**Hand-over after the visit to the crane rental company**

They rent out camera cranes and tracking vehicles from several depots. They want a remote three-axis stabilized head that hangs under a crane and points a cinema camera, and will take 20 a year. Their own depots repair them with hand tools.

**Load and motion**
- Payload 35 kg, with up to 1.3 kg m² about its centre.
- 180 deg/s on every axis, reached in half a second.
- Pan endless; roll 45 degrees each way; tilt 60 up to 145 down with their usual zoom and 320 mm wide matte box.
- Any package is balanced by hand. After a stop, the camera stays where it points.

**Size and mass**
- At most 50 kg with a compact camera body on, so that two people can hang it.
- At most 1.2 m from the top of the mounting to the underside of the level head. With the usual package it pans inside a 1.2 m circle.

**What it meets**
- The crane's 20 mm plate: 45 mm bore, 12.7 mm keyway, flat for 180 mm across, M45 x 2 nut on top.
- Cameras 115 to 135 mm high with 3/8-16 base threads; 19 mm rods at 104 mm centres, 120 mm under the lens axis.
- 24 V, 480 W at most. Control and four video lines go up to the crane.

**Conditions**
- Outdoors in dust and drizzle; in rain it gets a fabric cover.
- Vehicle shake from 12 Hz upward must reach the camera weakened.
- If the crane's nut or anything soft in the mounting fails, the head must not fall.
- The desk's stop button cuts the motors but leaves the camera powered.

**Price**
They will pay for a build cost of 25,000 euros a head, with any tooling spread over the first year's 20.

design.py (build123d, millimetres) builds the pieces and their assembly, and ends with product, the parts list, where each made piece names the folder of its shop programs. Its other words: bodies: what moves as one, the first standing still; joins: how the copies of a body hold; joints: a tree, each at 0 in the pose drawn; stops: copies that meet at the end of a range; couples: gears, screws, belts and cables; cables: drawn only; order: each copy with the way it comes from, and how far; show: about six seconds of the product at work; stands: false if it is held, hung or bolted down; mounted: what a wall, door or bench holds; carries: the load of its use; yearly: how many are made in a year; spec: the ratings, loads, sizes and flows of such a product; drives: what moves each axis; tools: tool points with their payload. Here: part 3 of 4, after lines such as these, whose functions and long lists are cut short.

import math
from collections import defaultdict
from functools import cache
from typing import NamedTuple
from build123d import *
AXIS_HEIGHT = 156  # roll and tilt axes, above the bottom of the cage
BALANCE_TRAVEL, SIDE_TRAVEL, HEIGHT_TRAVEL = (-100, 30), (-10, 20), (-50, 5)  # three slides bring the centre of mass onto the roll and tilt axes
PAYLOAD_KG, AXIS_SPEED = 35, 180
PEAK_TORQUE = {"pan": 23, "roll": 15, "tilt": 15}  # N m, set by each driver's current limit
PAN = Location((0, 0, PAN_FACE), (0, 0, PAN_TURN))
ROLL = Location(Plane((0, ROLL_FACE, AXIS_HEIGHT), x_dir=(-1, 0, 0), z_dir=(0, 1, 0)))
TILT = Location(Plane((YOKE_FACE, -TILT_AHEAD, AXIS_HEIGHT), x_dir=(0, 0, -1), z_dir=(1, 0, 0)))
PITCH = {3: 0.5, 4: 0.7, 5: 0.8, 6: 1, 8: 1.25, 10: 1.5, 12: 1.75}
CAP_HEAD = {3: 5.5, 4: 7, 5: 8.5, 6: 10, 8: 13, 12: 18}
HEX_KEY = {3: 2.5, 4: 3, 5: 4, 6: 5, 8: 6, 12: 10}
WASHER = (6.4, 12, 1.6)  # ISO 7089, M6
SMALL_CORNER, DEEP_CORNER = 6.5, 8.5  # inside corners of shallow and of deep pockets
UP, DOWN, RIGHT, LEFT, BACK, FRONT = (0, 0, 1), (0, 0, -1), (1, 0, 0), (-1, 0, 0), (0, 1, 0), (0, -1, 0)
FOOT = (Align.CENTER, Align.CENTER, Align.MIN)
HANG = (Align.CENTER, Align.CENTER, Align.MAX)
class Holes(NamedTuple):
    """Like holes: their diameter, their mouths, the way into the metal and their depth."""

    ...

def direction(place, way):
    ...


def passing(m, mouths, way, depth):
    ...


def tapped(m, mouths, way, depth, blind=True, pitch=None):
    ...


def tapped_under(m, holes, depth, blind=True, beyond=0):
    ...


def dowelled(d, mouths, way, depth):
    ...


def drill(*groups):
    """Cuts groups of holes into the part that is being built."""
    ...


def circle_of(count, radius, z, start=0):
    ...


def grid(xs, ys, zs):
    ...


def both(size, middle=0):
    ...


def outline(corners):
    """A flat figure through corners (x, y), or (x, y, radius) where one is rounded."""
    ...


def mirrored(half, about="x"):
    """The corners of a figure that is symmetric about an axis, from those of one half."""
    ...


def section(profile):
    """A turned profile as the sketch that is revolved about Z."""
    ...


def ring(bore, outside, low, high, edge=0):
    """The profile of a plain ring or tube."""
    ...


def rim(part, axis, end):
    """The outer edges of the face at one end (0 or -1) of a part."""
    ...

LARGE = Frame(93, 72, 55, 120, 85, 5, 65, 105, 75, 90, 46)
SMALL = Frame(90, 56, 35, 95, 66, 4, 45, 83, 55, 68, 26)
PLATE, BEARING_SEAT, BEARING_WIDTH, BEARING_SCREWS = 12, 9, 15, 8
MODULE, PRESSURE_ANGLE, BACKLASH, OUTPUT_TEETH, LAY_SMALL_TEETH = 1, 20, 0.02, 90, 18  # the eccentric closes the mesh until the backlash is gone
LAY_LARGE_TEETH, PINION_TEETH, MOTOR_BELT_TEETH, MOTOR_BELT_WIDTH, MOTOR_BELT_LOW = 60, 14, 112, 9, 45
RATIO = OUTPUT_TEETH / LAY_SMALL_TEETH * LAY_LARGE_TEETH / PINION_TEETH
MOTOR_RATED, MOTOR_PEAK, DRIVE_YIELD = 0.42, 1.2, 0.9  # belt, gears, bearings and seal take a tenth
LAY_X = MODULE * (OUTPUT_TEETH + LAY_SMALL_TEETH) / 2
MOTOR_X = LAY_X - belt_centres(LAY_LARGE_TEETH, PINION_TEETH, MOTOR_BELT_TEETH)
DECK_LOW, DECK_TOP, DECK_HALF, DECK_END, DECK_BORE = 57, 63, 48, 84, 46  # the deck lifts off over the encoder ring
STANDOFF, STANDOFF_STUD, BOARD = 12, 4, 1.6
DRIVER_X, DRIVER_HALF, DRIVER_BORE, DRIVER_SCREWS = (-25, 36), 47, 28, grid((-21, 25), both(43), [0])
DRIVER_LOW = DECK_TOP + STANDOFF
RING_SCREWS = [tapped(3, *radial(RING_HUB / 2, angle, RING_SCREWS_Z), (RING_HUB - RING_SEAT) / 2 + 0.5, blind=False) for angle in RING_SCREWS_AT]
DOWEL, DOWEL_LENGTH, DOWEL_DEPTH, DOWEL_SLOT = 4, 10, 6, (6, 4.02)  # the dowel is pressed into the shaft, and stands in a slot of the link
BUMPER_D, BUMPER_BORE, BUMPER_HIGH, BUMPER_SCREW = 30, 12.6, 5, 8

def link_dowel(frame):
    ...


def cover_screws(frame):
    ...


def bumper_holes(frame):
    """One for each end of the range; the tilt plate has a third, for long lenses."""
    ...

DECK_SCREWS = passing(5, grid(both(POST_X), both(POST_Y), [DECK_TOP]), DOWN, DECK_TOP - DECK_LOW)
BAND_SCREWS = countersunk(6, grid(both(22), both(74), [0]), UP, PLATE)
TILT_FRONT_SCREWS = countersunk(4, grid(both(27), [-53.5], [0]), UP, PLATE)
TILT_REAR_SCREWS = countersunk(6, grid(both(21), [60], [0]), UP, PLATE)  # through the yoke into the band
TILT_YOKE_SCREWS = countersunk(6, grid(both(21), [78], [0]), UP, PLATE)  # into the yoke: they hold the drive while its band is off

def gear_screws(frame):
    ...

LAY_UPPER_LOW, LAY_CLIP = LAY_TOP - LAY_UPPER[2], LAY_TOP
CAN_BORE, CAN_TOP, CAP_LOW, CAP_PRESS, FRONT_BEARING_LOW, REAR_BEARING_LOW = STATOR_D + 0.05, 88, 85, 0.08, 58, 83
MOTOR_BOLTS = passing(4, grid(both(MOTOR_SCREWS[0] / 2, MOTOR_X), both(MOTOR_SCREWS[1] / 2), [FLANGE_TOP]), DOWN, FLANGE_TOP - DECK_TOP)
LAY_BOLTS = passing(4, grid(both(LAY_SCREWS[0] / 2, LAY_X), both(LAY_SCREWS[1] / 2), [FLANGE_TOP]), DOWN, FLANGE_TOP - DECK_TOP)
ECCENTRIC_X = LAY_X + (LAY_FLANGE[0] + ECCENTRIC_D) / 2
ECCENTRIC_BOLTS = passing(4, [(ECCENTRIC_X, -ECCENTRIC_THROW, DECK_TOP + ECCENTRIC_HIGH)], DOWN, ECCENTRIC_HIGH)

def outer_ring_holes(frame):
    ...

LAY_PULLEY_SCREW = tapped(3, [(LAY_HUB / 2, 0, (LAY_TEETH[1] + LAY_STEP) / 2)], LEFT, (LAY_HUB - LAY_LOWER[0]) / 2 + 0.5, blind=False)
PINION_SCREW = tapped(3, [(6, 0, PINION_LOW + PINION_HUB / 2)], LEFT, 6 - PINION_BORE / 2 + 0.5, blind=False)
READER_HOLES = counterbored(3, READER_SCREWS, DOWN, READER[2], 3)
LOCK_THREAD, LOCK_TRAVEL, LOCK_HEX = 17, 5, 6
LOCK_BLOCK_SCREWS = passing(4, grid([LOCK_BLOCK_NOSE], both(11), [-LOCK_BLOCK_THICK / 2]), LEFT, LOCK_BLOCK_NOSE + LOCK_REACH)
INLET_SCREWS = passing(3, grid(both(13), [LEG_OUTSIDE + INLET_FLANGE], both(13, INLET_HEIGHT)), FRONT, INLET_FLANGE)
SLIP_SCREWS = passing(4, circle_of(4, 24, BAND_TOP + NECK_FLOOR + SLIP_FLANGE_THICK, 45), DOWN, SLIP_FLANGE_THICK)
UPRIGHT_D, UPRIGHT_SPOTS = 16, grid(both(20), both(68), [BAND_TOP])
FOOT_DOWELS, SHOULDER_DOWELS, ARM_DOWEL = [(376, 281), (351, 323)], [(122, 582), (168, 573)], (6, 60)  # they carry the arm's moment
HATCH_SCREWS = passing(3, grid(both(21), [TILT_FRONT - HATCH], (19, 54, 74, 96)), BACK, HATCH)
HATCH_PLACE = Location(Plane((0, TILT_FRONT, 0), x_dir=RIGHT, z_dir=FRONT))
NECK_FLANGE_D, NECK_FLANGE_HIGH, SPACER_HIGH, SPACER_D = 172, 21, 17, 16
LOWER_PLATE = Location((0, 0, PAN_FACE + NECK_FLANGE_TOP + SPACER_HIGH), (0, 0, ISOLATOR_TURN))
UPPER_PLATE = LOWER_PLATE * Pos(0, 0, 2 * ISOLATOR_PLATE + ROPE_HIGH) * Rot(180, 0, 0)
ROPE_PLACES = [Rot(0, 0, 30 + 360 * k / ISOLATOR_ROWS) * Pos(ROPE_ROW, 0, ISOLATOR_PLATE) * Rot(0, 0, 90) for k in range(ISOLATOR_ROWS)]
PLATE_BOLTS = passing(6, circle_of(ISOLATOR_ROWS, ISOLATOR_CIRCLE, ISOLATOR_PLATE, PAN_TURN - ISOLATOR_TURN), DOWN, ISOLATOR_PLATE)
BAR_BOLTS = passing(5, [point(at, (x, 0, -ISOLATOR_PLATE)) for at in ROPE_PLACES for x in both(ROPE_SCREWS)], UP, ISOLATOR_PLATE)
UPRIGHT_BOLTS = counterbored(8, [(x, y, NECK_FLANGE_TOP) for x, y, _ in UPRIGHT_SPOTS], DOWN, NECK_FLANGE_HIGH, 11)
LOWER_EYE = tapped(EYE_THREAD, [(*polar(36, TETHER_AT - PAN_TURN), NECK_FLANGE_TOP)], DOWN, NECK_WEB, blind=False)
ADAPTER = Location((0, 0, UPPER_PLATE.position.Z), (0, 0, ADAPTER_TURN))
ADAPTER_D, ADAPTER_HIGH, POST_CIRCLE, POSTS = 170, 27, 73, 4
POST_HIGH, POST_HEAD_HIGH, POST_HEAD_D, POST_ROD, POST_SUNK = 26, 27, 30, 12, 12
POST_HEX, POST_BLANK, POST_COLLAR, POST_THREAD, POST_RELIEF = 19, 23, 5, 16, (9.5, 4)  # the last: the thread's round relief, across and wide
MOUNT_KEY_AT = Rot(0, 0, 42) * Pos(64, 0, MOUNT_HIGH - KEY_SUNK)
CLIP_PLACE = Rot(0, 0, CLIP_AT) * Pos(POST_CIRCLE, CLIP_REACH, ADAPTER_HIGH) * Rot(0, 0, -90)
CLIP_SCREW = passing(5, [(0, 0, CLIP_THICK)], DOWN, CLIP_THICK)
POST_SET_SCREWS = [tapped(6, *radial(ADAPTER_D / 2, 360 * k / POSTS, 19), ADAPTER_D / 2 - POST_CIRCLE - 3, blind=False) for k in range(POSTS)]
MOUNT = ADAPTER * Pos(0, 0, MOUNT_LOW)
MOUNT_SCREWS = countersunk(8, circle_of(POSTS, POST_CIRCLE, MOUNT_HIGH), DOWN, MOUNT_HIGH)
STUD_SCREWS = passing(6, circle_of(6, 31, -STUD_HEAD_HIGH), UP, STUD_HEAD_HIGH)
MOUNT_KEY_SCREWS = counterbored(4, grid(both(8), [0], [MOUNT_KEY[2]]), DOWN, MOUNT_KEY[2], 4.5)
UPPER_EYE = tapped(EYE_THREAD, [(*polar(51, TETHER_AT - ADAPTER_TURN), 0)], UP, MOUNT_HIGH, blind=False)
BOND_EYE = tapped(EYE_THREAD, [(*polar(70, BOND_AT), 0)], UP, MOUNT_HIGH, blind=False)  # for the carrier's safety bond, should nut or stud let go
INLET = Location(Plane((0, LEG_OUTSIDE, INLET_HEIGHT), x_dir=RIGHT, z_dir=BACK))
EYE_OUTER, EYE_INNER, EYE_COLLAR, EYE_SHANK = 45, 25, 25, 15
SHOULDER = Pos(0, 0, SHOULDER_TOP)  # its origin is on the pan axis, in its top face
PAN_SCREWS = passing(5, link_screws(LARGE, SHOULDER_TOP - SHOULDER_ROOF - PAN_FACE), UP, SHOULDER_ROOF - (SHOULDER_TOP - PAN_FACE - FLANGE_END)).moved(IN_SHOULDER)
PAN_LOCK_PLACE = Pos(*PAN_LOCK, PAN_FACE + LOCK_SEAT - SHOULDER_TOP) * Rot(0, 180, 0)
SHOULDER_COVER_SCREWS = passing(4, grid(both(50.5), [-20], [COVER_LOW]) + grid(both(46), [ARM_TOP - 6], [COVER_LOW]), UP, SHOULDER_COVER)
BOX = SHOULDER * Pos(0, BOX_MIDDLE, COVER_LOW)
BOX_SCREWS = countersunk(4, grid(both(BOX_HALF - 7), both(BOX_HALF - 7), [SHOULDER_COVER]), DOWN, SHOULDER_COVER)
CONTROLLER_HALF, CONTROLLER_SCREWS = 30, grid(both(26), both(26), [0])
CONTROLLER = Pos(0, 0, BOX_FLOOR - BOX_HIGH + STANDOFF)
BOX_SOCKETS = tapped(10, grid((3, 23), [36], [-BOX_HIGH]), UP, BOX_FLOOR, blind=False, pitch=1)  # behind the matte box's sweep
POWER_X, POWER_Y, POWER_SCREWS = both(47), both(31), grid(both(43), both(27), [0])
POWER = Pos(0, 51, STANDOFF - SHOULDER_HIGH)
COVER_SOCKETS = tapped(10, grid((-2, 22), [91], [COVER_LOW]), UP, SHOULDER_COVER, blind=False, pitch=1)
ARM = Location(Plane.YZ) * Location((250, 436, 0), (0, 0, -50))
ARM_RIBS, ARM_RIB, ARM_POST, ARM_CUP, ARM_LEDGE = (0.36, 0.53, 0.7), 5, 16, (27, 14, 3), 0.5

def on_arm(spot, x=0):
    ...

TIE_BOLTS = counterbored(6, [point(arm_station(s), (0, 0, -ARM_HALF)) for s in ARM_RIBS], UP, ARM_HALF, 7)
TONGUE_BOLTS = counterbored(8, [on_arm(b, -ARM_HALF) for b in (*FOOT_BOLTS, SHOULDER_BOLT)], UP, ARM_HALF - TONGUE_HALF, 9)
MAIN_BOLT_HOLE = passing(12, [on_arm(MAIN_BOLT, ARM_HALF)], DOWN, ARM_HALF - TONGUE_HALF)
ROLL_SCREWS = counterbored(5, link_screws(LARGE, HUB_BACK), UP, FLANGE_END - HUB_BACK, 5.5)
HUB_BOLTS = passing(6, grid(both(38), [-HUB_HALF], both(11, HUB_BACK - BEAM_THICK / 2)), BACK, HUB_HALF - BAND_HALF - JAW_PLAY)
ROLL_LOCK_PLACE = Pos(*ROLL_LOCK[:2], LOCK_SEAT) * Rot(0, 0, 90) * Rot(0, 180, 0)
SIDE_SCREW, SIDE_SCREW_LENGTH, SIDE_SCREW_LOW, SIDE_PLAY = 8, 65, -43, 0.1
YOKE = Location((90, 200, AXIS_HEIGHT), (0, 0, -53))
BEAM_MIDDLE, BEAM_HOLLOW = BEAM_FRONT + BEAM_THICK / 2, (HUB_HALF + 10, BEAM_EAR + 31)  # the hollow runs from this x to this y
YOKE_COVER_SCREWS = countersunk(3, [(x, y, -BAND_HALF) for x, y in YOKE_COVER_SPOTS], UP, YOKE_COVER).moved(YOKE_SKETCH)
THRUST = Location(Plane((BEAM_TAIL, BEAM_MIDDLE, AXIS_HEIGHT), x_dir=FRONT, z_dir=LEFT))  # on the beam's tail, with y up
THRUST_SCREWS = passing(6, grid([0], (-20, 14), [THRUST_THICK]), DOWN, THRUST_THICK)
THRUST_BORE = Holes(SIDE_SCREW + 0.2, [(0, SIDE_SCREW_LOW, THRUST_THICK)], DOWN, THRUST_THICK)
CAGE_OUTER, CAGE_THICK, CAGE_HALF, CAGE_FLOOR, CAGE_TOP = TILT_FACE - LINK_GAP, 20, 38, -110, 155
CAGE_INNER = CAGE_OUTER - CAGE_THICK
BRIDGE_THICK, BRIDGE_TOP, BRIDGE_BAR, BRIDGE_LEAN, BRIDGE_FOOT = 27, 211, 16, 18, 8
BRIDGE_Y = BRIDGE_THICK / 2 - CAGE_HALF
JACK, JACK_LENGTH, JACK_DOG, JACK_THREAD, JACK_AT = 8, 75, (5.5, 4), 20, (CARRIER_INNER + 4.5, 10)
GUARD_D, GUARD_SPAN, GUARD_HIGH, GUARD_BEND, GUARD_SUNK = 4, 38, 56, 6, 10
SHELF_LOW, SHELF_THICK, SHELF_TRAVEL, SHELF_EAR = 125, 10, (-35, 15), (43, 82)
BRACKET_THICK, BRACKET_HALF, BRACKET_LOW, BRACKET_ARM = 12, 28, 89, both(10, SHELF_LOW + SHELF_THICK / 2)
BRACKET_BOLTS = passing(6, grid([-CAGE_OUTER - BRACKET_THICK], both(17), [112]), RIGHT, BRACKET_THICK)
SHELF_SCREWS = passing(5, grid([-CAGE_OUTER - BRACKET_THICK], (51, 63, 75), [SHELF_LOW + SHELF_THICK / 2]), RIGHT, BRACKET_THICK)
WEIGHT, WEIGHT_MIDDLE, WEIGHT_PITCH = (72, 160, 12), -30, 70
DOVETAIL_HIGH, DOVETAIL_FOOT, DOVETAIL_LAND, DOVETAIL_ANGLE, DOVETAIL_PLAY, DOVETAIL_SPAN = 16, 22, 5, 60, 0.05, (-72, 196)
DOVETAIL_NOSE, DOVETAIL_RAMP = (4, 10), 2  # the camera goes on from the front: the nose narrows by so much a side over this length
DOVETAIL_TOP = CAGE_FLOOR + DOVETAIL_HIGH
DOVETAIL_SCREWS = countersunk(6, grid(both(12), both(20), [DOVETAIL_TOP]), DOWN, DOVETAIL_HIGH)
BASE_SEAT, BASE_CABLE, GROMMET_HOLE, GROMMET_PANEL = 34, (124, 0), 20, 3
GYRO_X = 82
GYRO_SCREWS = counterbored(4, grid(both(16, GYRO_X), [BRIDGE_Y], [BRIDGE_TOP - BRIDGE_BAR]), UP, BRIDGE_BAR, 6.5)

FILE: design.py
def make_lead_guard():
    """The hoop behind the near leg of the bridge keeps the hanging leads out of the tilt joint."""
    half = GUARD_SPAN / 2
    with BuildPart() as guard:
        with BuildLine(Plane.YZ) as path:
            FilletPolyline((-half, -GUARD_SUNK), (-half, GUARD_HIGH), (half, GUARD_HIGH), (half, -GUARD_SUNK), radius=GUARD_BEND)
        with BuildSketch(Plane.XY.offset(-GUARD_SUNK)), Locations((0, -half)):
            Circle(GUARD_D / 2)
        sweep(path=path.line)
    return guard.part


WEIGHT_HOLES = [passing(8, grid([0], both(WEIGHT_PITCH / 2), [WEIGHT[2]]), DOWN, WEIGHT[2])]


def make_trim_weight():
    """It offsets the tilt drive about the roll axis"""
    with BuildPart() as weight:
        with BuildSketch():
            RectangleRounded(*WEIGHT[:2], 8)
        extrude(amount=WEIGHT[2])
        drill(*WEIGHT_HOLES)
    return weight.part


KNOB_Y = 96
SHELF_HOLES = [tapped_under(5, SHELF_SCREWS, 14)]


def make_top_bracket():
    low, high = BRACKET_ARM
    arm = [(BRACKET_HALF, low, SMALL_CORNER), (SHELF_EAR[1], low, 3), (SHELF_EAR[1], high, 3), (BRACKET_HALF, high, SMALL_CORNER)]
    with BuildPart() as bracket:
        with BuildSketch(Plane.YZ.offset(-CAGE_OUTER)):
            add(outline([(-BRACKET_HALF, BRACKET_LOW, 4), (BRACKET_HALF, BRACKET_LOW, 4), *arm, (BRACKET_HALF, CAGE_TOP, 4), (-BRACKET_HALF, CAGE_TOP, 4)]))
            with Locations(*[(y, z - sum(SHELF_TRAVEL) / 2) for _, y, z in BRACKET_BOLTS.mouths]):
                SlotCenterToCenter(SHELF_TRAVEL[1] - SHELF_TRAVEL[0], BRACKET_BOLTS.d, rotation=90, mode=Mode.SUBTRACT)
        extrude(amount=-BRACKET_THICK)
        drill(SHELF_SCREWS)
    return bracket.part


def make_top_plate():
    """It steadies the camera from above, by a knob in its slot."""
    root, (near, far) = 0.5 - CAGE_INNER, SHELF_EAR
    ear = [(-CAGE_OUTER, far), (-CAGE_OUTER, near), (root, near, 4.5)]  # behind the upright
    plan = [(root, -20), (10, -20, 4), (24, -6, 4), (24, 140, 8), (-50, 140, 8), (-76, 114, 12), (-128, 114, 10), *ear]
    with BuildPart() as plate:
        with BuildSketch(Plane.XY.offset(SHELF_LOW)):
            add(outline(plan))
            with Locations((0, KNOB_Y + sum(BALANCE_TRAVEL) / 2)):
                SlotCenterToCenter(BALANCE_TRAVEL[1] - BALANCE_TRAVEL[0] + 2, 9, rotation=90, mode=Mode.SUBTRACT)
        extrude(amount=SHELF_THICK)
        with BuildSketch(Plane.XY.offset(SHELF_LOW)), Locations((-72, 46)):
            RectangleRounded(104, 112, 14)
        extrude(amount=SHELF_THICK - 3, mode=Mode.SUBTRACT)
        drill(*SHELF_HOLES)
    return plate.part


LENS_Z, ROD_D, ROD_CENTRES, ROD_DROP, ROD_SPAN = 36, 19, 104, 120, (-205, 235)  # 19 mm studio rods: 104 apart, 120 under the lens axis
ROD_Z = LENS_Z - ROD_DROP
SLED_SPAN, SLED_HALF, SLED_FOOT, SLED_LOW, SLED_STEP, SLED_TOP = (43, 153), 68, 41, -108, ROD_Z - 13, LENS_Z - 72
SLED_WAIST, SLED_ROOF, SLED_LUG, ROD_PLAY = 14, 8, 18, 0.02
SLED_MIDDLE = sum(SLED_SPAN) / 2
CATCH_PIN, CATCH_FLAT, CATCH_TRAVEL, CATCH_BODY, CATCH_HEAD = 6, 2.5, 4, 14, (13, 2)
REAR_STOP = tapped(5, [(0, SLED_SPAN[1] + BALANCE_TRAVEL[1] + CAP_HEAD[5] / 2, DOVETAIL_TOP)], DOWN, 10)
CATCH_SEAT = tapped(10, [(12, SLED_SPAN[0] + BALANCE_TRAVEL[0] - CATCH_FLAT, DOVETAIL_TOP)], DOWN, DOVETAIL_HIGH, blind=False, pitch=1)._replace(head=CATCH_HEAD[0], sink=CATCH_HEAD[1])
DOVETAIL_HOLES = [DOVETAIL_SCREWS, REAR_STOP, CATCH_SEAT]


def flank(z):
    """Half the dovetail's width at that height."""
    return DOVETAIL_FOOT + (z - CAGE_FLOOR) / math.tan(math.radians(DOVETAIL_ANGLE))


DOVETAIL_HALF = flank(DOVETAIL_TOP - DOVETAIL_LAND)


def dovetail_plan(z):
    """Its outline at a height on the flanks, which follow the nose."""
    (front, rear), (narrow, long), out = DOVETAIL_SPAN, DOVETAIL_NOSE, flank(z) - DOVETAIL_FOOT
    lean = math.atan2(narrow, long)
    half = [(DOVETAIL_FOOT - narrow + out / math.cos(lean), front), (flank(z), front + long - out * math.tan(lean / 2)), (flank(z), rear)]
    return Plane.XY.offset(z) * outline(mirrored(half, "y"))


def make_dovetail():
    land = DOVETAIL_TOP - DOVETAIL_LAND
    with BuildPart() as dovetail:
        loft([dovetail_plan(CAGE_FLOOR), dovetail_plan(land)], ruled=True)
        extrude(dovetail_plan(land), DOVETAIL_LAND, dir=UP)
        chamfer(rim(dovetail, Axis.Z, -1).sort_by(Axis.Y)[0], DOVETAIL_RAMP)
        with BuildSketch(Plane.XY.offset(CAGE_FLOOR)), Locations((0, SLED_MIDDLE + 6)):
            RectangleRounded(2 * DOVETAIL_FOOT - 10, 140, DEEP_CORNER)
        extrude(amount=DOVETAIL_HIGH - 5, mode=Mode.SUBTRACT)
        drill(*DOVETAIL_HOLES)
    return dovetail.part


def catch_section(play=0):
    """The pin's flat meets the sled, and keeps the ramp to the front."""
    with BuildSketch() as figure:
        Circle(CATCH_PIN / 2 + play)
        with Locations((0, CATCH_FLAT + play)):
            Rectangle(CATCH_PIN, CATCH_PIN, align=(Align.CENTER, Align.MIN), mode=Mode.SUBTRACT)
    return figure.sketch


def make_catch_body():
    head, sunk = CATCH_HEAD[0] / 2 - 0.2, CATCH_HEAD[1]
    with BuildPart() as body:
        revolve(section([(0, -CATCH_BODY), (5, -CATCH_BODY, 0.6), (5, -sunk), (head, -sunk), (head, 0, 0.3), (0, 0)]), Axis.Z)
        extrude(catch_section(0.03), CATCH_BODY - 1, dir=DOWN, mode=Mode.SUBTRACT)
    return body.part


def make_catch_pin():
    """The sled presses it down by its ramp on the way in; it springs up behind, and a finger presses it to let the sled out"""
    half = CATCH_PIN / 2
    with BuildPart() as pin:
        extrude(Plane.XY.offset(CATCH_TRAVEL) * catch_section(), CATCH_BODY - 2, dir=DOWN)
        extrude(Plane.YZ * outline([(-half, 0), (half - 1, CATCH_TRAVEL), (-half, CATCH_TRAVEL)]), half, both=True, mode=Mode.SUBTRACT)
    return pin.part


BASE_THREAD, TOP_THREAD = (9.525, 1.5875), (6.35, 1.27)  # camera threads 3/8-16 and 1/4-20
CAMERA_SCREW, RAIL_SCREW, BASE_GRIP, RAIL_GRIP = 25.4, 19.05, 20, 14  # they stand 5.4 and 5 proud: ISO 1222 sockets are 5.5 deep at least
CAMERA_SCREWS = Holes(10, grid([0], both(18, SLED_MIDDLE + 12), [DOVETAIL_TOP]), UP, SLED_TOP - DOVETAIL_TOP, head=16, sink=SLED_TOP - DOVETAIL_TOP - BASE_GRIP)
SLED_CLAMP = tapped(6, [(SLED_FOOT, SLED_MIDDLE, DOVETAIL_TOP - 3.5)], LEFT, SLED_FOOT - DOVETAIL_HALF, blind=False)
ROD_CLAMPS = [tapped(5, [(side * SLED_HALF, SLED_SPAN[0] + SLED_LUG / 2, ROD_Z)], (-side, 0, 0), SLED_HALF - ROD_CENTRES / 2 - 8, blind=False) for side in (1, -1)]
SLED_HOLES = [CAMERA_SCREWS, Holes(ROD_D, grid(both(ROD_CENTRES / 2), [SLED_SPAN[0]], [ROD_Z]), BACK, SLED_SPAN[1] - SLED_SPAN[0], reamed=True), SLED_CLAMP, *ROD_CLAMPS]


def make_sled():
    slot = [(flank(DOVETAIL_TOP) + DOVETAIL_PLAY, DOVETAIL_TOP), (flank(SLED_LOW) + DOVETAIL_PLAY, SLED_LOW)]
    with BuildPart() as sled:
        with BuildSketch(Plane.XZ.offset(-SLED_SPAN[0])):
            add(outline(mirrored([*slot, (SLED_FOOT, SLED_LOW), (SLED_FOOT, SLED_STEP), (SLED_HALF, SLED_STEP), (SLED_HALF, SLED_TOP - 8), (SLED_HALF - 8, SLED_TOP)], "y")))
        extrude(amount=SLED_SPAN[0] - SLED_SPAN[1])
        with BuildSketch(Plane.XY.offset(SLED_TOP)), Locations(*grid(both(SLED_HALF), [SLED_MIDDLE], [0])):  # leaves four lugs for the rods
            RectangleRounded(2 * (SLED_HALF - SLED_WAIST), SLED_SPAN[1] - SLED_SPAN[0] - 2 * SLED_LUG, DEEP_CORNER)
        extrude(amount=DOVETAIL_TOP + SLED_ROOF - SLED_TOP, mode=Mode.SUBTRACT)
        with BuildSketch(Plane.XY.offset(SLED_TOP)), Locations(*grid(both(SLED_HALF), [SLED_MIDDLE], [0])):  # between them the rods run free
            RectangleRounded(2 * (SLED_HALF - SLED_FOOT), SLED_SPAN[1] - SLED_SPAN[0] - 2 * SLED_LUG, DEEP_CORNER)
        extrude(amount=SLED_LOW - SLED_TOP, mode=Mode.SUBTRACT)
        drill(*SLED_HOLES)
    return sled.part


CAMERA_HALF, CAMERA_SPAN, CAMERA_TOP, LENS_FRONT = 56, (63, 178), SLED_TOP + 137, -175
RAIL_HALF, RAIL_SPAN, TOP_ROD_D, TOP_ROD_SPAN = 15, (40, 170), 15, (-172, 72)
TOP_ROD_Z = (CAMERA_TOP + SHELF_LOW) / 2
RAIL_SCREWS = Holes(6.8, grid([0], (118, 156), [SHELF_LOW]), DOWN, SHELF_LOW - CAMERA_TOP, head=11, sink=SHELF_LOW - CAMERA_TOP - RAIL_GRIP)
RAIL_CLAMP = tapped(5, [(RAIL_HALF, RAIL_SPAN[0] + 14, TOP_ROD_Z)], LEFT, RAIL_HALF - 5, blind=False)
RAIL_HOLES = [RAIL_SCREWS, tapped(6, [(0, KNOB_Y, SHELF_LOW)], DOWN, 13), dowelled(TOP_ROD_D, [(0, RAIL_SPAN[0], TOP_ROD_Z)], BACK, TOP_ROD_SPAN[1] - RAIL_SPAN[0] + 1), RAIL_CLAMP]


def make_top_rail():
    with BuildPart() as rail:
        with Locations((0, sum(RAIL_SPAN) / 2, CAMERA_TOP)):
            Box(2 * RAIL_HALF, RAIL_SPAN[1] - RAIL_SPAN[0], SHELF_LOW - CAMERA_TOP, align=FOOT)
        chamfer(rim(rail, Axis.Z, -1), 2)
        drill(*RAIL_HOLES)
    return rail.part


# ---------------------------------------------------------------- bought parts of the cage, and what it carries
GYRO_THREADS = tapped_under(4, GYRO_SCREWS, 10, blind=False)
GYRO_PLUG = (GYRO_X + 40, BRIDGE_Y, BRIDGE_TOP + 22)


def make_gyro_block():
    with BuildPart() as gyro:
        with BuildSketch(Plane.XZ.offset(-BRIDGE_Y)), Locations((GYRO_X, BRIDGE_TOP)):
            add(outline([(-28, 0), (28, 0), (28, 34, 3), (8, 34, 3), (-28, 10, 3)]))
        extrude(amount=BRIDGE_THICK / 2, both=True)
        with Locations(GYRO_PLUG):
            Cylinder(5.5, 14, rotation=(0, 90, 0), align=HANG)
        drill(GYRO_THREADS)
    return gyro.part


def make_grommet():
    hole, flange, lip, bore, low = GROMMET_HOLE / 2, 12.5, 10.8, 7.5, -GROMMET_PANEL
    with BuildPart() as grommet:
        revolve(section([(bore, low - 2.5, 0.4), (hole - 1, low - 2.5), (lip, low), (hole, low), (hole, 0), (flange, 0), (flange, 2, 0.8), (bore, 2, 0.4)]), Axis.Z)
    return grommet.part


def make_cage_socket():
    with BuildPart() as socket:
        revolve(section([(0, -11), (5, -11, 0.6), (5, 0), (6.5, 0), (6.5, 3, 0.8), (4, 3), (4, -4), (2.7, -4), (2.7, 2), (0, 2)]), Axis.Z)
        with Locations((0, 0, 2)), PolarLocations(1.7, 4, 45):
            Cylinder(0.5, 4, align=HANG, mode=Mode.SUBTRACT)
    return socket.part


VIDEO_PLUG = 34


def make_video_socket():
    """A 75 ohm BNC bulkhead socket with its lead's plug on."""
    with BuildPart() as socket:
        revolve(section([(0, -8), (5, -8, 0.6), (5, 0), (6.5, 0), (6.5, 3), (4.8, 3), (4.8, 7), (7.2, 7, 0.6), (7.2, 19, 0.6), (4.5, 19), (3.5, VIDEO_PLUG), (0, VIDEO_PLUG)]), Axis.Z)
    return socket.part


def hand_screw(d, length, head, high, flutes):
    with BuildPart() as screw:
        revolve(section([(0, -length), (d / 2, -length, 0.5), (d / 2, 0), (head / 4 + 2, 0), (head / 4 + 2, high / 2), (head / 2, high / 2, 0.6), (head / 2, high, 1), (0, high)]), Axis.Z)
        with Locations((0, 0, high / 2)), PolarLocations(head / 2 + head / flutes / 2, flutes):
            Cylinder(head / flutes, high, align=FOOT, mode=Mode.SUBTRACT)
    return screw.part


THUMB_SHANK, KNOB_SHANK, LEVER_SHANK = 10, 20, 40


def make_thumb_screw():
    return hand_screw(5, THUMB_SHANK, 16, 10, 20)


def make_top_knob():
    return hand_screw(6, KNOB_SHANK, 30, 20, 7)


def make_clamp_lever():
    with BuildPart() as lever:
        revolve(section([(0, -LEVER_SHANK), (3, -LEVER_SHANK, 0.4), (3, 0), (5, 0), (5, 5), (7, 5), (7, 24, 2), (0, 24)]), Axis.Z)
        extrude(Plane.XZ * outline([(0, 14), (44, 24, 2), (44, 31, 3), (0, 23)]), 4, both=True)
    return lever.part


def make_rod(d, span):
    with BuildPart() as rod:
        revolve(section(ring(d - 3, d - 2 * ROD_PLAY, 0, span[1] - span[0], 0.4)), Axis.Z)
    return rod.part


CAMERA_THREADS = [Holes(d, screws.exits(), screws.way, 12, pitch=pitch) for (d, pitch), screws in ((BASE_THREAD, CAMERA_SCREWS), (TOP_THREAD, RAIL_SCREWS))]
LENS_AXIS = Location(Plane((0, CAMERA_SPAN[0], LENS_Z), x_dir=RIGHT, z_dir=FRONT))  # z runs forward from the camera's front
MOUNT_FLANGE, MOUNT_THROAT = 14, 54  # PL mount
LENS_LENGTH, LENS_FRONT_D = CAMERA_SPAN[0] - LENS_FRONT, 114


def make_camera():
    with BuildPart() as camera:
        with Locations((0, sum(CAMERA_SPAN) / 2, SLED_TOP)):
            Box(2 * CAMERA_HALF, CAMERA_SPAN[1] - CAMERA_SPAN[0], CAMERA_TOP - SLED_TOP, align=FOOT)
        chamfer(camera.edges(), 6)
        with Locations(LENS_AXIS):
            Cylinder(42, MOUNT_FLANGE, align=FOOT)
            Cylinder(MOUNT_THROAT / 2, 2 * MOUNT_FLANGE, mode=Mode.SUBTRACT)
            with Locations((0, 0, MOUNT_FLANGE / 2)):  # the ears of the lock ring
                Box(108, 12, 8, rotation=(0, 0, 30))
            Cylinder(MOUNT_THROAT / 2, 2 * MOUNT_FLANGE, mode=Mode.SUBTRACT)
        with Locations(*grid(both(CAMERA_HALF), range(CAMERA_SPAN[0] + 55, CAMERA_SPAN[1] - 12, 8), [LENS_Z])):  # vents
            Box(4, 4, 80, mode=Mode.SUBTRACT)
        with Locations(*grid([CAMERA_HALF], (CAMERA_SPAN[0] + 18, CAMERA_SPAN[0] + 36), (0, 22, 44, 66))):  # buttons
            Cylinder(5, 4, rotation=(0, 90, 0))
        drill(*CAMERA_THREADS)
    return camera.part


LENS_RINGS = [(24, 40, 46), (44, 78, 50), (82, 88, 48), (92, 132, 52), (137, 143, 51), (147, 196, 53)]  # from, to, radius


def make_zoom_lens():
    barrel = [p for low, high, r in LENS_RINGS for p in ((r - 2.5, low), (r, low, 0.8), (r, high, 0.8), (r - 2.5, high))]
    tail = [(0, -10), (MOUNT_THROAT / 2, -10, 1), (MOUNT_THROAT / 2, MOUNT_FLANGE), (38, MOUNT_FLANGE)]
    front = [(LENS_FRONT_D / 2, 204), (LENS_FRONT_D / 2, LENS_LENGTH, 1), (52, LENS_LENGTH), (50, LENS_LENGTH - 12), (0, LENS_LENGTH - 12)]
    with BuildPart() as lens:
        revolve(section(tail + barrel + front), Axis.Z)
        for low, _, r in LENS_RINGS[1::2]:  # gear rings of iris, zoom and focus
            with Locations((0, 0, low + 2)), PolarLocations(r, 60):
                Box(2, 2, 9, align=FOOT, mode=Mode.SUBTRACT)
    return lens.part


def make_front_glass():
    with BuildPart() as glass:
        with BuildSketch(Plane.XZ):
            with BuildLine():
                Polyline((49, LENS_LENGTH - 10), (49, LENS_LENGTH - 12), (0, LENS_LENGTH - 12), (0, LENS_LENGTH - 2))
                TangentArc((0, LENS_LENGTH - 2), (49, LENS_LENGTH - 10), tangent=(1, 0))
            make_face()
        revolve(axis=Axis.Z)
    return glass.part


HOOD, HOOD_THROAT, HOOD_FRONT, HOOD_REAR, STAGE, STAGE_REAR = (320, 204), (176, 150), 361, 292, (184, 168), 250
HOOD_DROP = 9  # the hood opens further downward than upward

def make_matte_box():
    """In the lens's frame: clamp ring, two filter stages with their trays, and the hood."""
    with BuildPart() as box:
        with Locations((0, 0, LENS_LENGTH - 12)):
            Cylinder(LENS_FRONT_D / 2 + 9, STAGE_REAR - LENS_LENGTH + 12, align=FOOT)
        for low in (STAGE_REAR, STAGE_REAR + 22):
            with BuildSketch(Plane.XY.offset(low)):
                add(outline(mirrored(mirrored([(STAGE[0] / 2 - 24, -STAGE[1] / 2, 6), (STAGE[0] / 2, 24 - STAGE[1] / 2, 6)]), "y")))
            extrude(amount=20)
            with Locations((0, STAGE[1] / 2, low + 10)):  # a filter tray and its knob
                Box(110, 8, 7)
                Cylinder(4, 20, rotation=(-90, 0, 0), align=FOOT)
            with Locations((STAGE[0] / 2, -30, low + 10)):
                Cylinder(7, 9, rotation=(0, 90, 0), align=FOOT)
        with Locations((0, STAGE[1] / 2 - 2, STAGE_REAR + 21)):  # the trays' latch
            Cylinder(3, 22, rotation=(-90, 0, 0), align=FOOT)
        with Locations((0, 0, STAGE_REAR)):
            Box(STAGE[0] - 30, STAGE[1] - 30, HOOD_REAR - STAGE_REAR, align=FOOT)
        with BuildSketch(Plane.XY.offset(STAGE_REAR + 2)), Locations((0, 16 - ROD_DROP)):  # the bracket on the rods
            RectangleRounded(ROD_CENTRES + 36, 64, 12)
        extrude(amount=16)
        for size, drop, z in ((HOOD_THROAT, 0, HOOD_REAR), (HOOD, HOOD_DROP, HOOD_FRONT - 6)):
            with BuildSketch(Plane.XY.offset(z)), Locations((0, -drop)):
                RectangleRounded(*size, 8)
        loft()
        with BuildSketch(Plane.XY.offset(HOOD_FRONT - 6)), Locations((0, -HOOD_DROP)):
            RectangleRounded(*HOOD, 8)
        extrude(amount=6)
        for share, z in ((0, HOOD_REAR + 6), (1, HOOD_FRONT - 5), (1, HOOD_FRONT)):
            with BuildSketch(Plane.XY.offset(z)), Locations((0, -share * HOOD_DROP)):
                RectangleRounded(*[(a if share else b) - 8 for a, b in zip(HOOD, HOOD_THROAT)], 5)
        loft(ruled=True, mode=Mode.SUBTRACT)
        with Locations(*grid(both(HOOD[0] / 2 - 2), [-HOOD_DROP], [HOOD_FRONT - 3])):  # a rivet in each side of the rim
            Cylinder(2.5, 6, rotation=(0, 90, 0))
        for size, z in (((150, 122), HOOD_REAR - 8), ((128, 106), STAGE_REAR + 6)):  # mattes
            with BuildSketch(Plane.XY.offset(z)):
                RectangleRounded(*size, 5)
            extrude(amount=HOOD_FRONT - z, mode=Mode.SUBTRACT)
        Cylinder(LENS_FRONT_D / 2, LENS_LENGTH, align=FOOT, mode=Mode.SUBTRACT)
        Cylinder(51, HOOD_REAR, align=FOOT, mode=Mode.SUBTRACT)
        with Locations(*grid(both(ROD_CENTRES / 2), [-ROD_DROP], [0])):
            Cylinder(ROD_D / 2, HOOD_REAR - 20, align=FOOT, mode=Mode.SUBTRACT)
    return box.part


LENS_MOTORS = ((LENS_RINGS[1], 1), (LENS_RINGS[3], -1))  # the ring that each turns, and its side; the rings are one piece with the lens
LENS_MOTOR_GEAR, LENS_MOTOR_REACH = 16, 46


def make_lens_motor():
    """Its origin is on the top rod; the gear lies at +x."""
    with BuildPart() as motor:
        with BuildSketch():
            SlotCenterPoint((LENS_MOTOR_REACH / 2, 0), (0, 0), 22)
            Circle(TOP_ROD_D / 2, mode=Mode.SUBTRACT)
        extrude(amount=-14)
        with Locations((LENS_MOTOR_REACH, 0, 0)):
            Cylinder(LENS_MOTOR_GEAR, 8, align=FOOT)
            with PolarLocations(LENS_MOTOR_GEAR, 20):
                Box(2, 2, 8, align=FOOT, mode=Mode.SUBTRACT)
            Cylinder(13, 34, align=HANG)
    return motor.part


def lens_motor_place(lens_ring, side):
    """Swung down on the top rod until its gear meets the ring."""
    low, _, radius = lens_ring
    above, apart = TOP_ROD_Z - LENS_Z, radius + LENS_MOTOR_GEAR + 0.1
    swing = math.degrees(math.acos((above**2 + LENS_MOTOR_REACH**2 - apart**2) / (2 * above * LENS_MOTOR_REACH)))
    return LENS_AXIS * Location((0, above, low + 2.5), (0, 0, side * swing - 90))


# ---------------------------------------------------------------- standard screws
def socket_screw(head, d, length, key, top):
    with BuildPart() as screw:
        revolve(section([(0, -length), (d / 2, -length, 0.1 * d), *head, (0, top)]), Axis.Z)
        with BuildSketch(Plane.XY.offset(top)):
            RegularPolygon(key / 2, 6, major_radius=False)
        extrude(amount=-0.45 * d, mode=Mode.SUBTRACT)
    return screw.part


@cache
def make_screw(standard, d, length):
    key = {3: 2, 4: 2.5, 5: 3, 6: 4, 8: 5}.get(d)
    if standard == "ISO4762":
        return socket_screw([(d / 2, 0), (CAP_HEAD[d] / 2, 0), (CAP_HEAD[d] / 2, d, 0.1 * d)], d, length, HEX_KEY[d], d)
    if standard == "ISO10642":
        return socket_screw([(d / 2, -0.62 * d), (1.12 * d, 0)], d, length, key, 0)
    if standard == "ISO7380":
        return socket_screw([(d / 2, 0), (0.95 * d, 0), (0.95 * d, 0.1 * d), (0.8 * d, 0.3 * d), (0.45 * d, 0.55 * d)], d, length, key, 0.55 * d)
    if standard == "ISO4026":
        return socket_screw([(d / 2, 0)], d, length, d / 2, 0)
    return socket_screw([(d / 2, 0), (0.75 * d, 0), (0.75 * d, d, 0.1 * d)], d, length, 0.8 * d, d)  # inch camera screws


def make_dowel(d, length):
    with BuildPart() as dowel:
        revolve(section([(0, 0), (d / 2, 0, 0.1 * d), (d / 2, length, 0.1 * d), (0, length)]), Axis.Z)
    return dowel.part


def make_washer():
    bore, outside, thick = WASHER
    with BuildPart() as washer:
        revolve(section(ring(bore, outside, 0, thick)), Axis.Z)
    return washer.part


def make_lock_nut():
    """ISO 7040, M8."""
    with BuildPart() as nut:
        with BuildSketch():
            RegularPolygon(6.5, 6, major_radius=False)
        extrude(amount=6.8)
        Cylinder(6, 9.2, align=FOOT)
        Cylinder(SIDE_SCREW / 2, 9.2, align=FOOT, mode=Mode.SUBTRACT)
    return nut.part


def make_jack_screw():
    """ISO 4028; its origin is at the shoulder of its dog point."""
    (dog, long), top = JACK_DOG, JACK_LENGTH - JACK_DOG[1]
    with BuildPart() as screw:
        revolve(section([(0, -long), (dog / 2, -long, 0.3), (dog / 2, 0), (JACK / 2, 0, 0.3), (JACK / 2, top, 0.6), (0, top)]), Axis.Z)
        with BuildSketch(Plane.XY.offset(top)):
            RegularPolygon(JACK / 4, 6, major_radius=False)
        extrude(amount=-5, mode=Mode.SUBTRACT)
    return screw.part


# ================================================================ fitting
# Every screw but those of the slides and the hand screws goes in with medium thread locker, which no join names
PLACES, BODIES, JOINS, JOINTS, STOPS, COUPLES, DRIVES = defaultdict(list), defaultdict(list, mount=[]), [], [], [], [], []
SCREW_KINDS = {"ISO4762": "Cap screw", "ISO10642": "Countersunk screw", "ISO7380": "Button screw", "ISO4026": "Set screw"}
CAP, SUNK, BUTTON, SET = SCREW_KINDS
SCREWS = {}
HERE = Location()


def place(name, body, *places):
    """Adds copies of a piece to a body, and gives their names."""
    first = len(PLACES[name])
    PLACES[name] += places
    copies = [f"{name}-{first + k + 1}" for k in range(len(places))]
    BODIES[body] += copies
    return copies


class Bench:
    """Steps of assembly, with places and ways given in one frame."""

    def __init__(self, frame=HERE):
        self.frame, self.steps = frame, []

    def step(self, copies, way=None, travel=0):
        self.steps.append({"put": copies, **({"from": direction(self.frame, way), "travel": travel} if way else {})})

    def put(self, name, body, way=None, travel=0, at=(HERE,), join=()):
        copies = place(name, body, *[self.frame * spot for spot in at])
        self.step(copies, way, travel)
        JOINS.extend([copy, *join] for copy in copies if join)
        return copies[0]

    def unit(self, parts, way, travel, at=HERE):
        """The parts of one bought unit, as (name, body)."""
        copies = [place(name, body, self.frame * at)[0] for name, body in parts]
        self.step(copies, way, travel)
        return copies

    def screwed_in(self, name, body, holes, travel, lift=0):
        return self.put(name, body, tuple(-v for v in holes.way), travel, holes.seats(lift=lift))

    def screws(self, standard, d, length, body, holes, lift=0):
        name = f"{SCREW_KINDS[standard]} M{d}x{length}"
        SCREWS[name] = {"bought": f"{standard} M{d}x{length}", "finish": "stainless steel" if standard == BUTTON or d == 12 else "blackened steel"}
        return self.screwed_in(name, body, holes, length + 1, lift)

    def group(self, name, bench, way, travel):
        self.steps.append({"group": name, "steps": bench.steps})
        self.step([f"@{name}"], way, travel)

    def board(self, name, body, at, screws):
        """A circuit board on four standoffs."""
        self.put("Standoff", body, UP, 20, [at * Pos(x, y, -STANDOFF) for x, y, _ in screws])
        self.put(name, body, UP, 60, [at])
        self.screws(BUTTON, 3, 6, body, passing(3, screws, DOWN, BOARD).moved(at * Pos(0, 0, BOARD)))


def hinge(name, on, moves, frame, **more):
    JOINTS.append({"name": name, "type": "hinge", "on": on, "moves": moves, "at": tuple(frame.position), "axis": direction(frame, UP), **more})


def fit_motor(frame, fixed, turning):
    bench, front, rear = Bench(frame * Pos(MOTOR_X, 0, 0)), Pos(0, 0, FRONT_BEARING_LOW), Pos(0, 0, REAR_BEARING_LOW)
    bearing = [("Motor bearing outer ring", fixed), ("Motor bearing inner ring", turning)]
    can = bench.put("Motor can", fixed)
    _, front_inner = bench.unit(bearing, UP, 35, front)
    stator, *_ = bench.unit([("Stator", fixed), ("Windings", fixed), ("Hall board", fixed)], UP, 35)
    spindle = Bench(bench.frame)
    shaft = spindle.put("Motor shaft", turning)
    rotor = spindle.put("Rotor", turning, DOWN, 50, join=(shaft, "glue"))
    _, rear_inner = spindle.unit(bearing, UP, 10, rear)
    bench.group(f"{turning} shaft", spindle, UP, 60)
    bench.put("Motor cap", fixed, UP, 10, join=(can, "press"))
    pinion = bench.put("Pinion", turning, DOWN, 25)
    bench.screws(SET, 3, 4, turning, PINION_SCREW)
    JOINS.extend([[stator, can, "glue"], [front_inner, shaft, "press"], [rear_inner, shaft, "press"]])
    return bench, stator, rotor, pinion


def fit_layshaft(deck, fixed, turning):
    """Pulley and bearings are pressed on one by one, each by its own bore, while the pinion's end stands on the anvil."""
    axis = deck.frame * Pos(LAY_X, 0, 0)
    housing = deck.put("Layshaft housing", fixed, UP, 10, [Pos(LAY_X, 0, 0)])
    deck.screws(CAP, 4, 10, fixed, LAY_BOLTS)
    spindle = Bench(axis * Rot(0, 0, 180 / LAY_SMALL_TEETH))
    shaft = spindle.put("Layshaft", turning)
    pulley = spindle.put("Layshaft pulley", turning, UP, 55, join=(shaft, "press"))
    spindle.screws(SET, 3, 6, turning, LAY_PULLEY_SCREW)
    lower = spindle.unit([("Lower layshaft bearing outer ring", fixed), ("Lower layshaft bearing inner ring", turning)], UP, 35, Pos(0, 0, DECK_LOW))
    deck.group(f"{turning} spindle", spindle, DOWN, 40)
    upper = deck.unit([("Upper layshaft bearing outer ring", fixed), ("Upper layshaft bearing inner ring", turning)], UP, 15, Pos(LAY_X, 0, LAY_UPPER_LOW))
    deck.put("Small circlip", turning, UP, 10, [Pos(LAY_X, 0, LAY_CLIP)], (shaft, "snap"))
    JOINS.extend([[lower[0], housing, "glue"], [lower[1], shaft, "press"], [upper[1], shaft, "press"]])
    return axis, shaft, pulley


def fit_drive(axis, frame, sizes, fixed, turning):
    """One drive, from its bearing plate up to its driver board.

    With the side covers off, the eccentric sets the mesh, and the motor is then pulled out in its slots to 90 N in each span of the belt and clamped.
    For a new belt or board the band is unscrewed; the deck lifts off whole, and its posts' spigots bring it back to its place.
    """
    bench, kind, lay, rotor_body = Bench(frame), "Large" if sizes == LARGE else "Small", f"{axis} layshaft", f"{axis} rotor"
    plate = bench.put(f"{kind} plate", fixed)
    bench.put(f"{kind} seal", fixed, DOWN, 15, join=(plate, "press"))
    seat = Pos(0, 0, BEARING_SEAT)
    rings = place(f"{kind} bearing outer ring", fixed, frame * seat) + place(f"{kind} bearing inner ring", turning, frame * seat * Rot(0, 0, 180 / BEARING_SCREWS))
    bench.step(rings, UP, 20)
    bench.screws(CAP, sizes.screw, 18, fixed, outer_ring_holes(sizes).moved(seat))
    shaft = bench.put(f"{kind} shaft", turning, DOWN, 80)
    bench.put("Dowel", turning, DOWN, 10, [Pos(*link_dowel(sizes).mouths[0]) * Pos(0, 0, -DOWEL_LENGTH / 2)], (shaft, "press"))
    gear = bench.put(f"{kind} gear", turning, UP, 55)
    bench.screws(CAP, sizes.screw, 10, turning, gear_screws(sizes))
    bench.put("Deck post", fixed, UP, 20, [Pos(x, y, 0) for x, y, _ in DECK_SCREWS.mouths])

    top = Bench(frame)
    top.put("Deck", fixed)
    motor, stator, rotor, pinion = fit_motor(frame, fixed, rotor_body)
    top.group(f"{axis} motor", motor, UP, 35)
    top.screws(CAP, 4, 10, fixed, MOTOR_BOLTS)
    lay_axis, layshaft, pulley = fit_layshaft(top, fixed, lay)
    motor_belt = top.put("Motor belt", fixed, DOWN, 30, [Location((LAY_X, 0, MOTOR_BELT_LOW), (0, 0, 180))])  # looped over the pinion's flange first
    bench.group(f"{axis} deck", top, UP, 60)
    bench.screws(CAP, 5, 60, fixed, DECK_SCREWS)
    bench.put("Eccentric", fixed, UP, 30, [Pos(ECCENTRIC_X, 0, DECK_TOP)])
    bench.screws(CAP, 4, 12, fixed, ECCENTRIC_BOLTS)
    bench.put("Encoder ring", turning, UP, 30)
    for holes in RING_SCREWS:
        bench.screws(SET, 3, 6, turning, holes)
    bench.put("Encoder reader", fixed, UP, 30)
    bench.screws(CAP, 3, 10, fixed, READER_HOLES)
    bench.board("Driver board", fixed, Pos(0, 0, DRIVER_LOW), DRIVER_SCREWS)

    hinge(lay, fixed, lay, lay_axis)
    hinge(rotor_body, fixed, rotor_body, motor.frame)
    sense = 1 if axis == "tilt" else -1  # tilt is counted lens up, against its drive's frame
    COUPLES.append({"follows": lay, "drive": axis, "ratio": sense * OUTPUT_TEETH / LAY_SMALL_TEETH, "between": [layshaft, gear]})
    COUPLES.append({"follows": rotor_body, "drive": lay, "between": [pinion, pulley], "belt": motor_belt})
    gain = RATIO * DRIVE_YIELD
    DRIVES.append({"joint": axis, "by": [stator, rotor], "rated": math.floor(10 * MOTOR_RATED * gain) / 10, "peak": min(PEAK_TORQUE[axis], math.floor(MOTOR_PEAK * gain)), "speed": AXIS_SPEED, "brake": False})
    return bench


def fit_covers(bench, sizes, fixed):
    for side in (1, -1):
        bench.put("Large cover" if sizes == LARGE else "Small cover", fixed, (side, 0, 0), 70, [Rot(0, 0, 90 - 90 * side)])
    bench.screws(SUNK, 4, 20, fixed, cover_screws(sizes))


def fit_bumpers(bench, sizes, fixed):
    holes = bumper_holes(sizes)
    for seat in holes.seats()[:2]:
        screw = bench.put("Bumper screw", fixed, DOWN, BUMPER_SCREW + 1, [seat])
        bench.put("Bumper", fixed, DOWN, 10, [seat], (screw, "press"))


def fit_eye(bench, holes, turn=0):
    """Its ring stands across the radius, unless it is turned."""
    (x, y, z), way = holes.mouths[0], -Vector(holes.way)
    bench.put("Eye bolt", "mount", tuple(way), EYE_SHANK + 2, [Location(Plane((x, y, z), x_dir=(-y, x, 0), z_dir=way)) * Rot(0, 0, turn)])


def slide(name, on, moves, at, axis, travel, holds_by, stops):
    JOINTS.append({"name": name, "type": "slide", "on": on, "moves": moves, "at": at, "axis": axis, "range": travel, "holds_by": holds_by})
    STOPS.extend({"joint": name, "at": end, "between": pair} for end, pair in zip(travel, stops))


def lead_screw(name, on, frame, pitch, travel, between, **more):
    """A screw that is turned with a key, and moves the slide of that name."""
    hinge(f"{name} screw", on, f"{name} screw", frame, range=[360 * end / pitch for end in travel], **more)
    COUPLES.append({"follows": name, "drive": f"{name} screw", "ratio": pitch / 360, "between": between})


def fit_lock(bench, axis, body, at):
    """The pin that holds an axis at its zero for balancing and for transport."""
    name = f"{axis} lock"
    pair = bench.unit([("Lock body", body), ("Lock pin", name)], direction(at, UP), 20, at)
    seat = bench.frame * at
    JOINTS.append({"name": name, "type": "slide", "on": body, "moves": name, "at": tuple(seat.position), "axis": direction(seat, DOWN), "range": [0, LOCK_TRAVEL], "holds_by": pair})


def fit_lock_block(bench, axis, body, at):
    bench.put("Lock block", body, direction(at, RIGHT), 20, [at])
    bench.screws(CAP, 4, 35, body, LOCK_BLOCK_SCREWS.moved(at))
    fit_lock(bench, axis, body, at)


def fit_pan():
    bench = fit_drive("pan", PAN, LARGE, "mount", "arm")
    bench.put("Pan band", "mount", UP, 100)
    bench.screws(SUNK, 6, 25, "mount", BAND_SCREWS)
    bench.put("Neck", "mount", UP, 20)
    bench.unit([("Slip ring case", "mount"), ("Slip ring rotor", "arm")], UP, 90)
    bench.screws(CAP, 4, 18, "mount", SLIP_SCREWS)
    bench.put("Inlet socket", "mount", BACK, 20, [INLET])
    bench.screws(BUTTON, 3, 8, "mount", INLET_SCREWS)
    bench.put("Inlet plug", "mount", BACK, 20, [INLET])
    fit_covers(bench, LARGE, "mount")
    bench.put("Neck upright", "mount", UP, 50, [Pos(*spot) for spot in UPRIGHT_SPOTS])
    lid = Bench(PAN)
    lid.put("Neck flange", "mount")
    fit_eye(lid, LOWER_EYE)
    bench.group("neck flange", lid, UP, 30)
    bench.screws(CAP, 8, 60, "mount", UPRIGHT_BOLTS)
    return bench


def fit_mount(bench):
    lower, upper, ring_bench, top = Bench(LOWER_PLATE), Bench(UPPER_PLATE), Bench(ADAPTER), Bench(MOUNT)
    lower.put("Isolator plate", "mount")
    lower.put("Rope isolator", "mount", UP, 20, ROPE_PLACES)
    lower.screws(CAP, 5, 16, "mount", BAR_BOLTS)
    bench.put("Isolator spacer", "mount", UP, 20, [LOWER_PLATE * Pos(x, y, -SPACER_HIGH) for x, y, _ in PLATE_BOLTS.mouths])
    bench.group("lower isolator", lower, UP, 20)
    bench.screws(CAP, 6, 40, "mount", PLATE_BOLTS.moved(LOWER_PLATE))

    ring_bench.put("Adapter ring", "mount")
    ring_bench.put("Adapter post", "mount", UP, POST_THREAD + 2, [Pos(*at) for at in circle_of(POSTS, POST_CIRCLE, ADAPTER_HIGH)])
    for holes in POST_SET_SCREWS:
        ring_bench.screws(SET, 6, 6, "mount", holes)
    ring_bench.put("Post head", "mount", UP, 15, [Pos(*at) for at in circle_of(POSTS, POST_CIRCLE, ADAPTER_HIGH + POST_HIGH)])
    ring_bench.put("Cable clip", "mount", UP, 20, [CLIP_PLACE])
    ring_bench.screws(BUTTON, 5, 10, "mount", CLIP_SCREW.moved(CLIP_PLACE))
    upper.put("Isolator plate", "mount", UP, 20)
    upper.screws(CAP, 6, 20, "mount", PLATE_BOLTS)
    ring_bench.steps += upper.steps
    bench.group("adapter", ring_bench, UP, 30)
    bench.screws(CAP, 5, 16, "mount", BAR_BOLTS.moved(UPPER_PLATE))

    top.put("Mount flange", "mount")
    top.put("Mount key", "mount", UP, 10, [MOUNT_KEY_AT])
    top.screws(CAP, 4, 12, "mount", MOUNT_KEY_SCREWS.moved(MOUNT_KEY_AT))
    top.put("Stud", "mount", DOWN, 70)
    top.screws(CAP, 6, 20, "mount", STUD_SCREWS)
    fit_eye(top, UPPER_EYE)
    fit_eye(top, BOND_EYE, 90)
    bench.group("mount", top, UP, 50)
    bench.screws(SUNK, 8, 45, "mount", MOUNT_SCREWS.moved(MOUNT))


def fit_arm_dowels(bench, spots, tongue):
    seats = [bench.frame.inverse() * ARM * Pos(*on_arm(spot, -ARM_DOWEL[1] / 2)) for spot in spots]
    bench.put("Arm dowel", "arm", direction(bench.frame.inverse(), LEFT), ARM_DOWEL[1], seats, (tongue, "press"))


def fit_shoulder(bench):
    shoulder = Bench()
    fit_arm_dowels(shoulder, SHOULDER_DOWELS, shoulder.put("Shoulder", "arm", at=[SHOULDER]))
    bench.group("shoulder", shoulder, DOWN, 30)
    bench.screws(CAP, 5, 35, "arm", PAN_SCREWS.moved(SHOULDER))
    fit_lock_block(bench, "pan", "arm", SHOULDER * PAN_LOCK_PLACE)
    box, cover = Bench(BOX), Bench(SHOULDER)
    box.put("Controller box", "arm")
    box.screwed_in("Video socket", "arm", BOX_SOCKETS, 30)
    box.board("Controller board", "arm", CONTROLLER, CONTROLLER_SCREWS)
    cover.put("Shoulder cover", "arm", UP, 20)
    cover.screws(SUNK, 4, 12, "arm", BOX_SCREWS.moved(SHOULDER.inverse() * BOX))
    cover.screwed_in("Video socket", "arm", COVER_SOCKETS, 30)
    cover.board("Power board", "arm", POWER, POWER_SCREWS)
    box.steps += cover.steps
    bench.group("electronics", box, DOWN, 40)
    bench.screws(CAP, 4, 12, "arm", SHOULDER_COVER_SCREWS.moved(SHOULDER))


def fit_roll():
    bench = fit_drive("roll", ROLL, LARGE, "arm", "hub")
    band = Bench(ROLL)
    fit_arm_dowels(band, FOOT_DOWELS, band.put("Roll band", "arm"))
    bench.group("roll band", band, UP, 100)
    bench.screws(SUNK, 6, 25, "arm", BAND_SCREWS)
    fit_covers(bench, LARGE, "arm")
    fit_bumpers(bench, LARGE, "arm")
    hub = Bench(ROLL)
    hub.put("Yoke hub", "hub")
    fit_lock_block(hub, "roll", "hub", ROLL_LOCK_PLACE)
    bench.group("yoke hub", hub, DOWN, 20)
    bench.screws(CAP, 5, 30, "hub", ROLL_SCREWS)
    return bench


def fit_arm(bench):
    bench.put("Near arm", "arm", RIGHT, 80, [ARM])
    bench.put("Bolt cup", "arm", RIGHT, 20, [ARM * Pos(*MAIN_BOLT_HOLE.mouths[0])])
    bench.group("roll drive", fit_roll(), LEFT, 100)
    bench.put("Far arm", "arm", LEFT, 80, [ARM])
    bench.screws(CAP, 12, 100, "arm", MAIN_BOLT_HOLE.moved(ARM), ARM_CUP[2])
    bench.screws(CAP, 8, 80, "arm", TONGUE_BOLTS.moved(ARM))
    bench.screws(CAP, 6, 60, "arm", TIE_BOLTS.moved(ARM))


def fit_yoke(bench):
    tilt = fit_drive("tilt", TILT, SMALL, "yoke", "carrier")
    beam = Bench(YOKE)
    yoke = beam.put("Yoke", "yoke")
    beam.put("Yoke cover", "yoke", DOWN, 20)
    beam.screws(SUNK, 3, 8, "yoke", YOKE_COVER_SCREWS)
    tilt.group("beam", beam, BACK, 60)
    tilt.screws(SUNK, 6, 25, "yoke", TILT_YOKE_SCREWS)
    tilt.put("Tilt band", "yoke", UP, 100)
    tilt.screws(SUNK, 6, 50, "yoke", TILT_REAR_SCREWS)
    tilt.screws(SUNK, 4, 20, "yoke", TILT_FRONT_SCREWS)
    tilt.put("Hatch", "yoke", FRONT, 20, [HATCH_PLACE])
    tilt.screws(BUTTON, 3, 6, "yoke", HATCH_SCREWS)
    fit_covers(tilt, SMALL, "yoke")
    fit_bumpers(tilt, SMALL, "yoke")
    bench.group("yoke", tilt, FRONT, 60)
    bolt = bench.screws(CAP, 6, 100, "hub", HUB_BOLTS.moved(ROLL))
    slide("side", "hub", "yoke", (0, BEAM_MIDDLE, AXIS_HEIGHT), RIGHT, SIDE_TRAVEL, ["Yoke hub-1", yoke], [[yoke, bolt]] * 2)
    thrust, seat = Bench(THRUST), THRUST_BORE.seats()[0]
    thrust.put("Thrust plate", "yoke")
    screw = thrust.put("Side screw", "side screw", UP, SIDE_SCREW_LENGTH + 1, [seat])
    thrust.put("Lock nut", "side screw", DOWN, SIDE_SCREW_LENGTH, [Location(Plane(THRUST_BORE.exits(SIDE_PLAY)[0], z_dir=DOWN))], (screw, "glue"))
    bench.group("side screw", thrust, LEFT, 40)
    bench.screws(CAP, 6, 20, "yoke", THRUST_SCREWS.moved(THRUST))
    lead_screw("side", "yoke", THRUST * seat * Rot(180, 0, 0), PITCH[SIDE_SCREW], SIDE_TRAVEL, ["Yoke hub-1", screw])
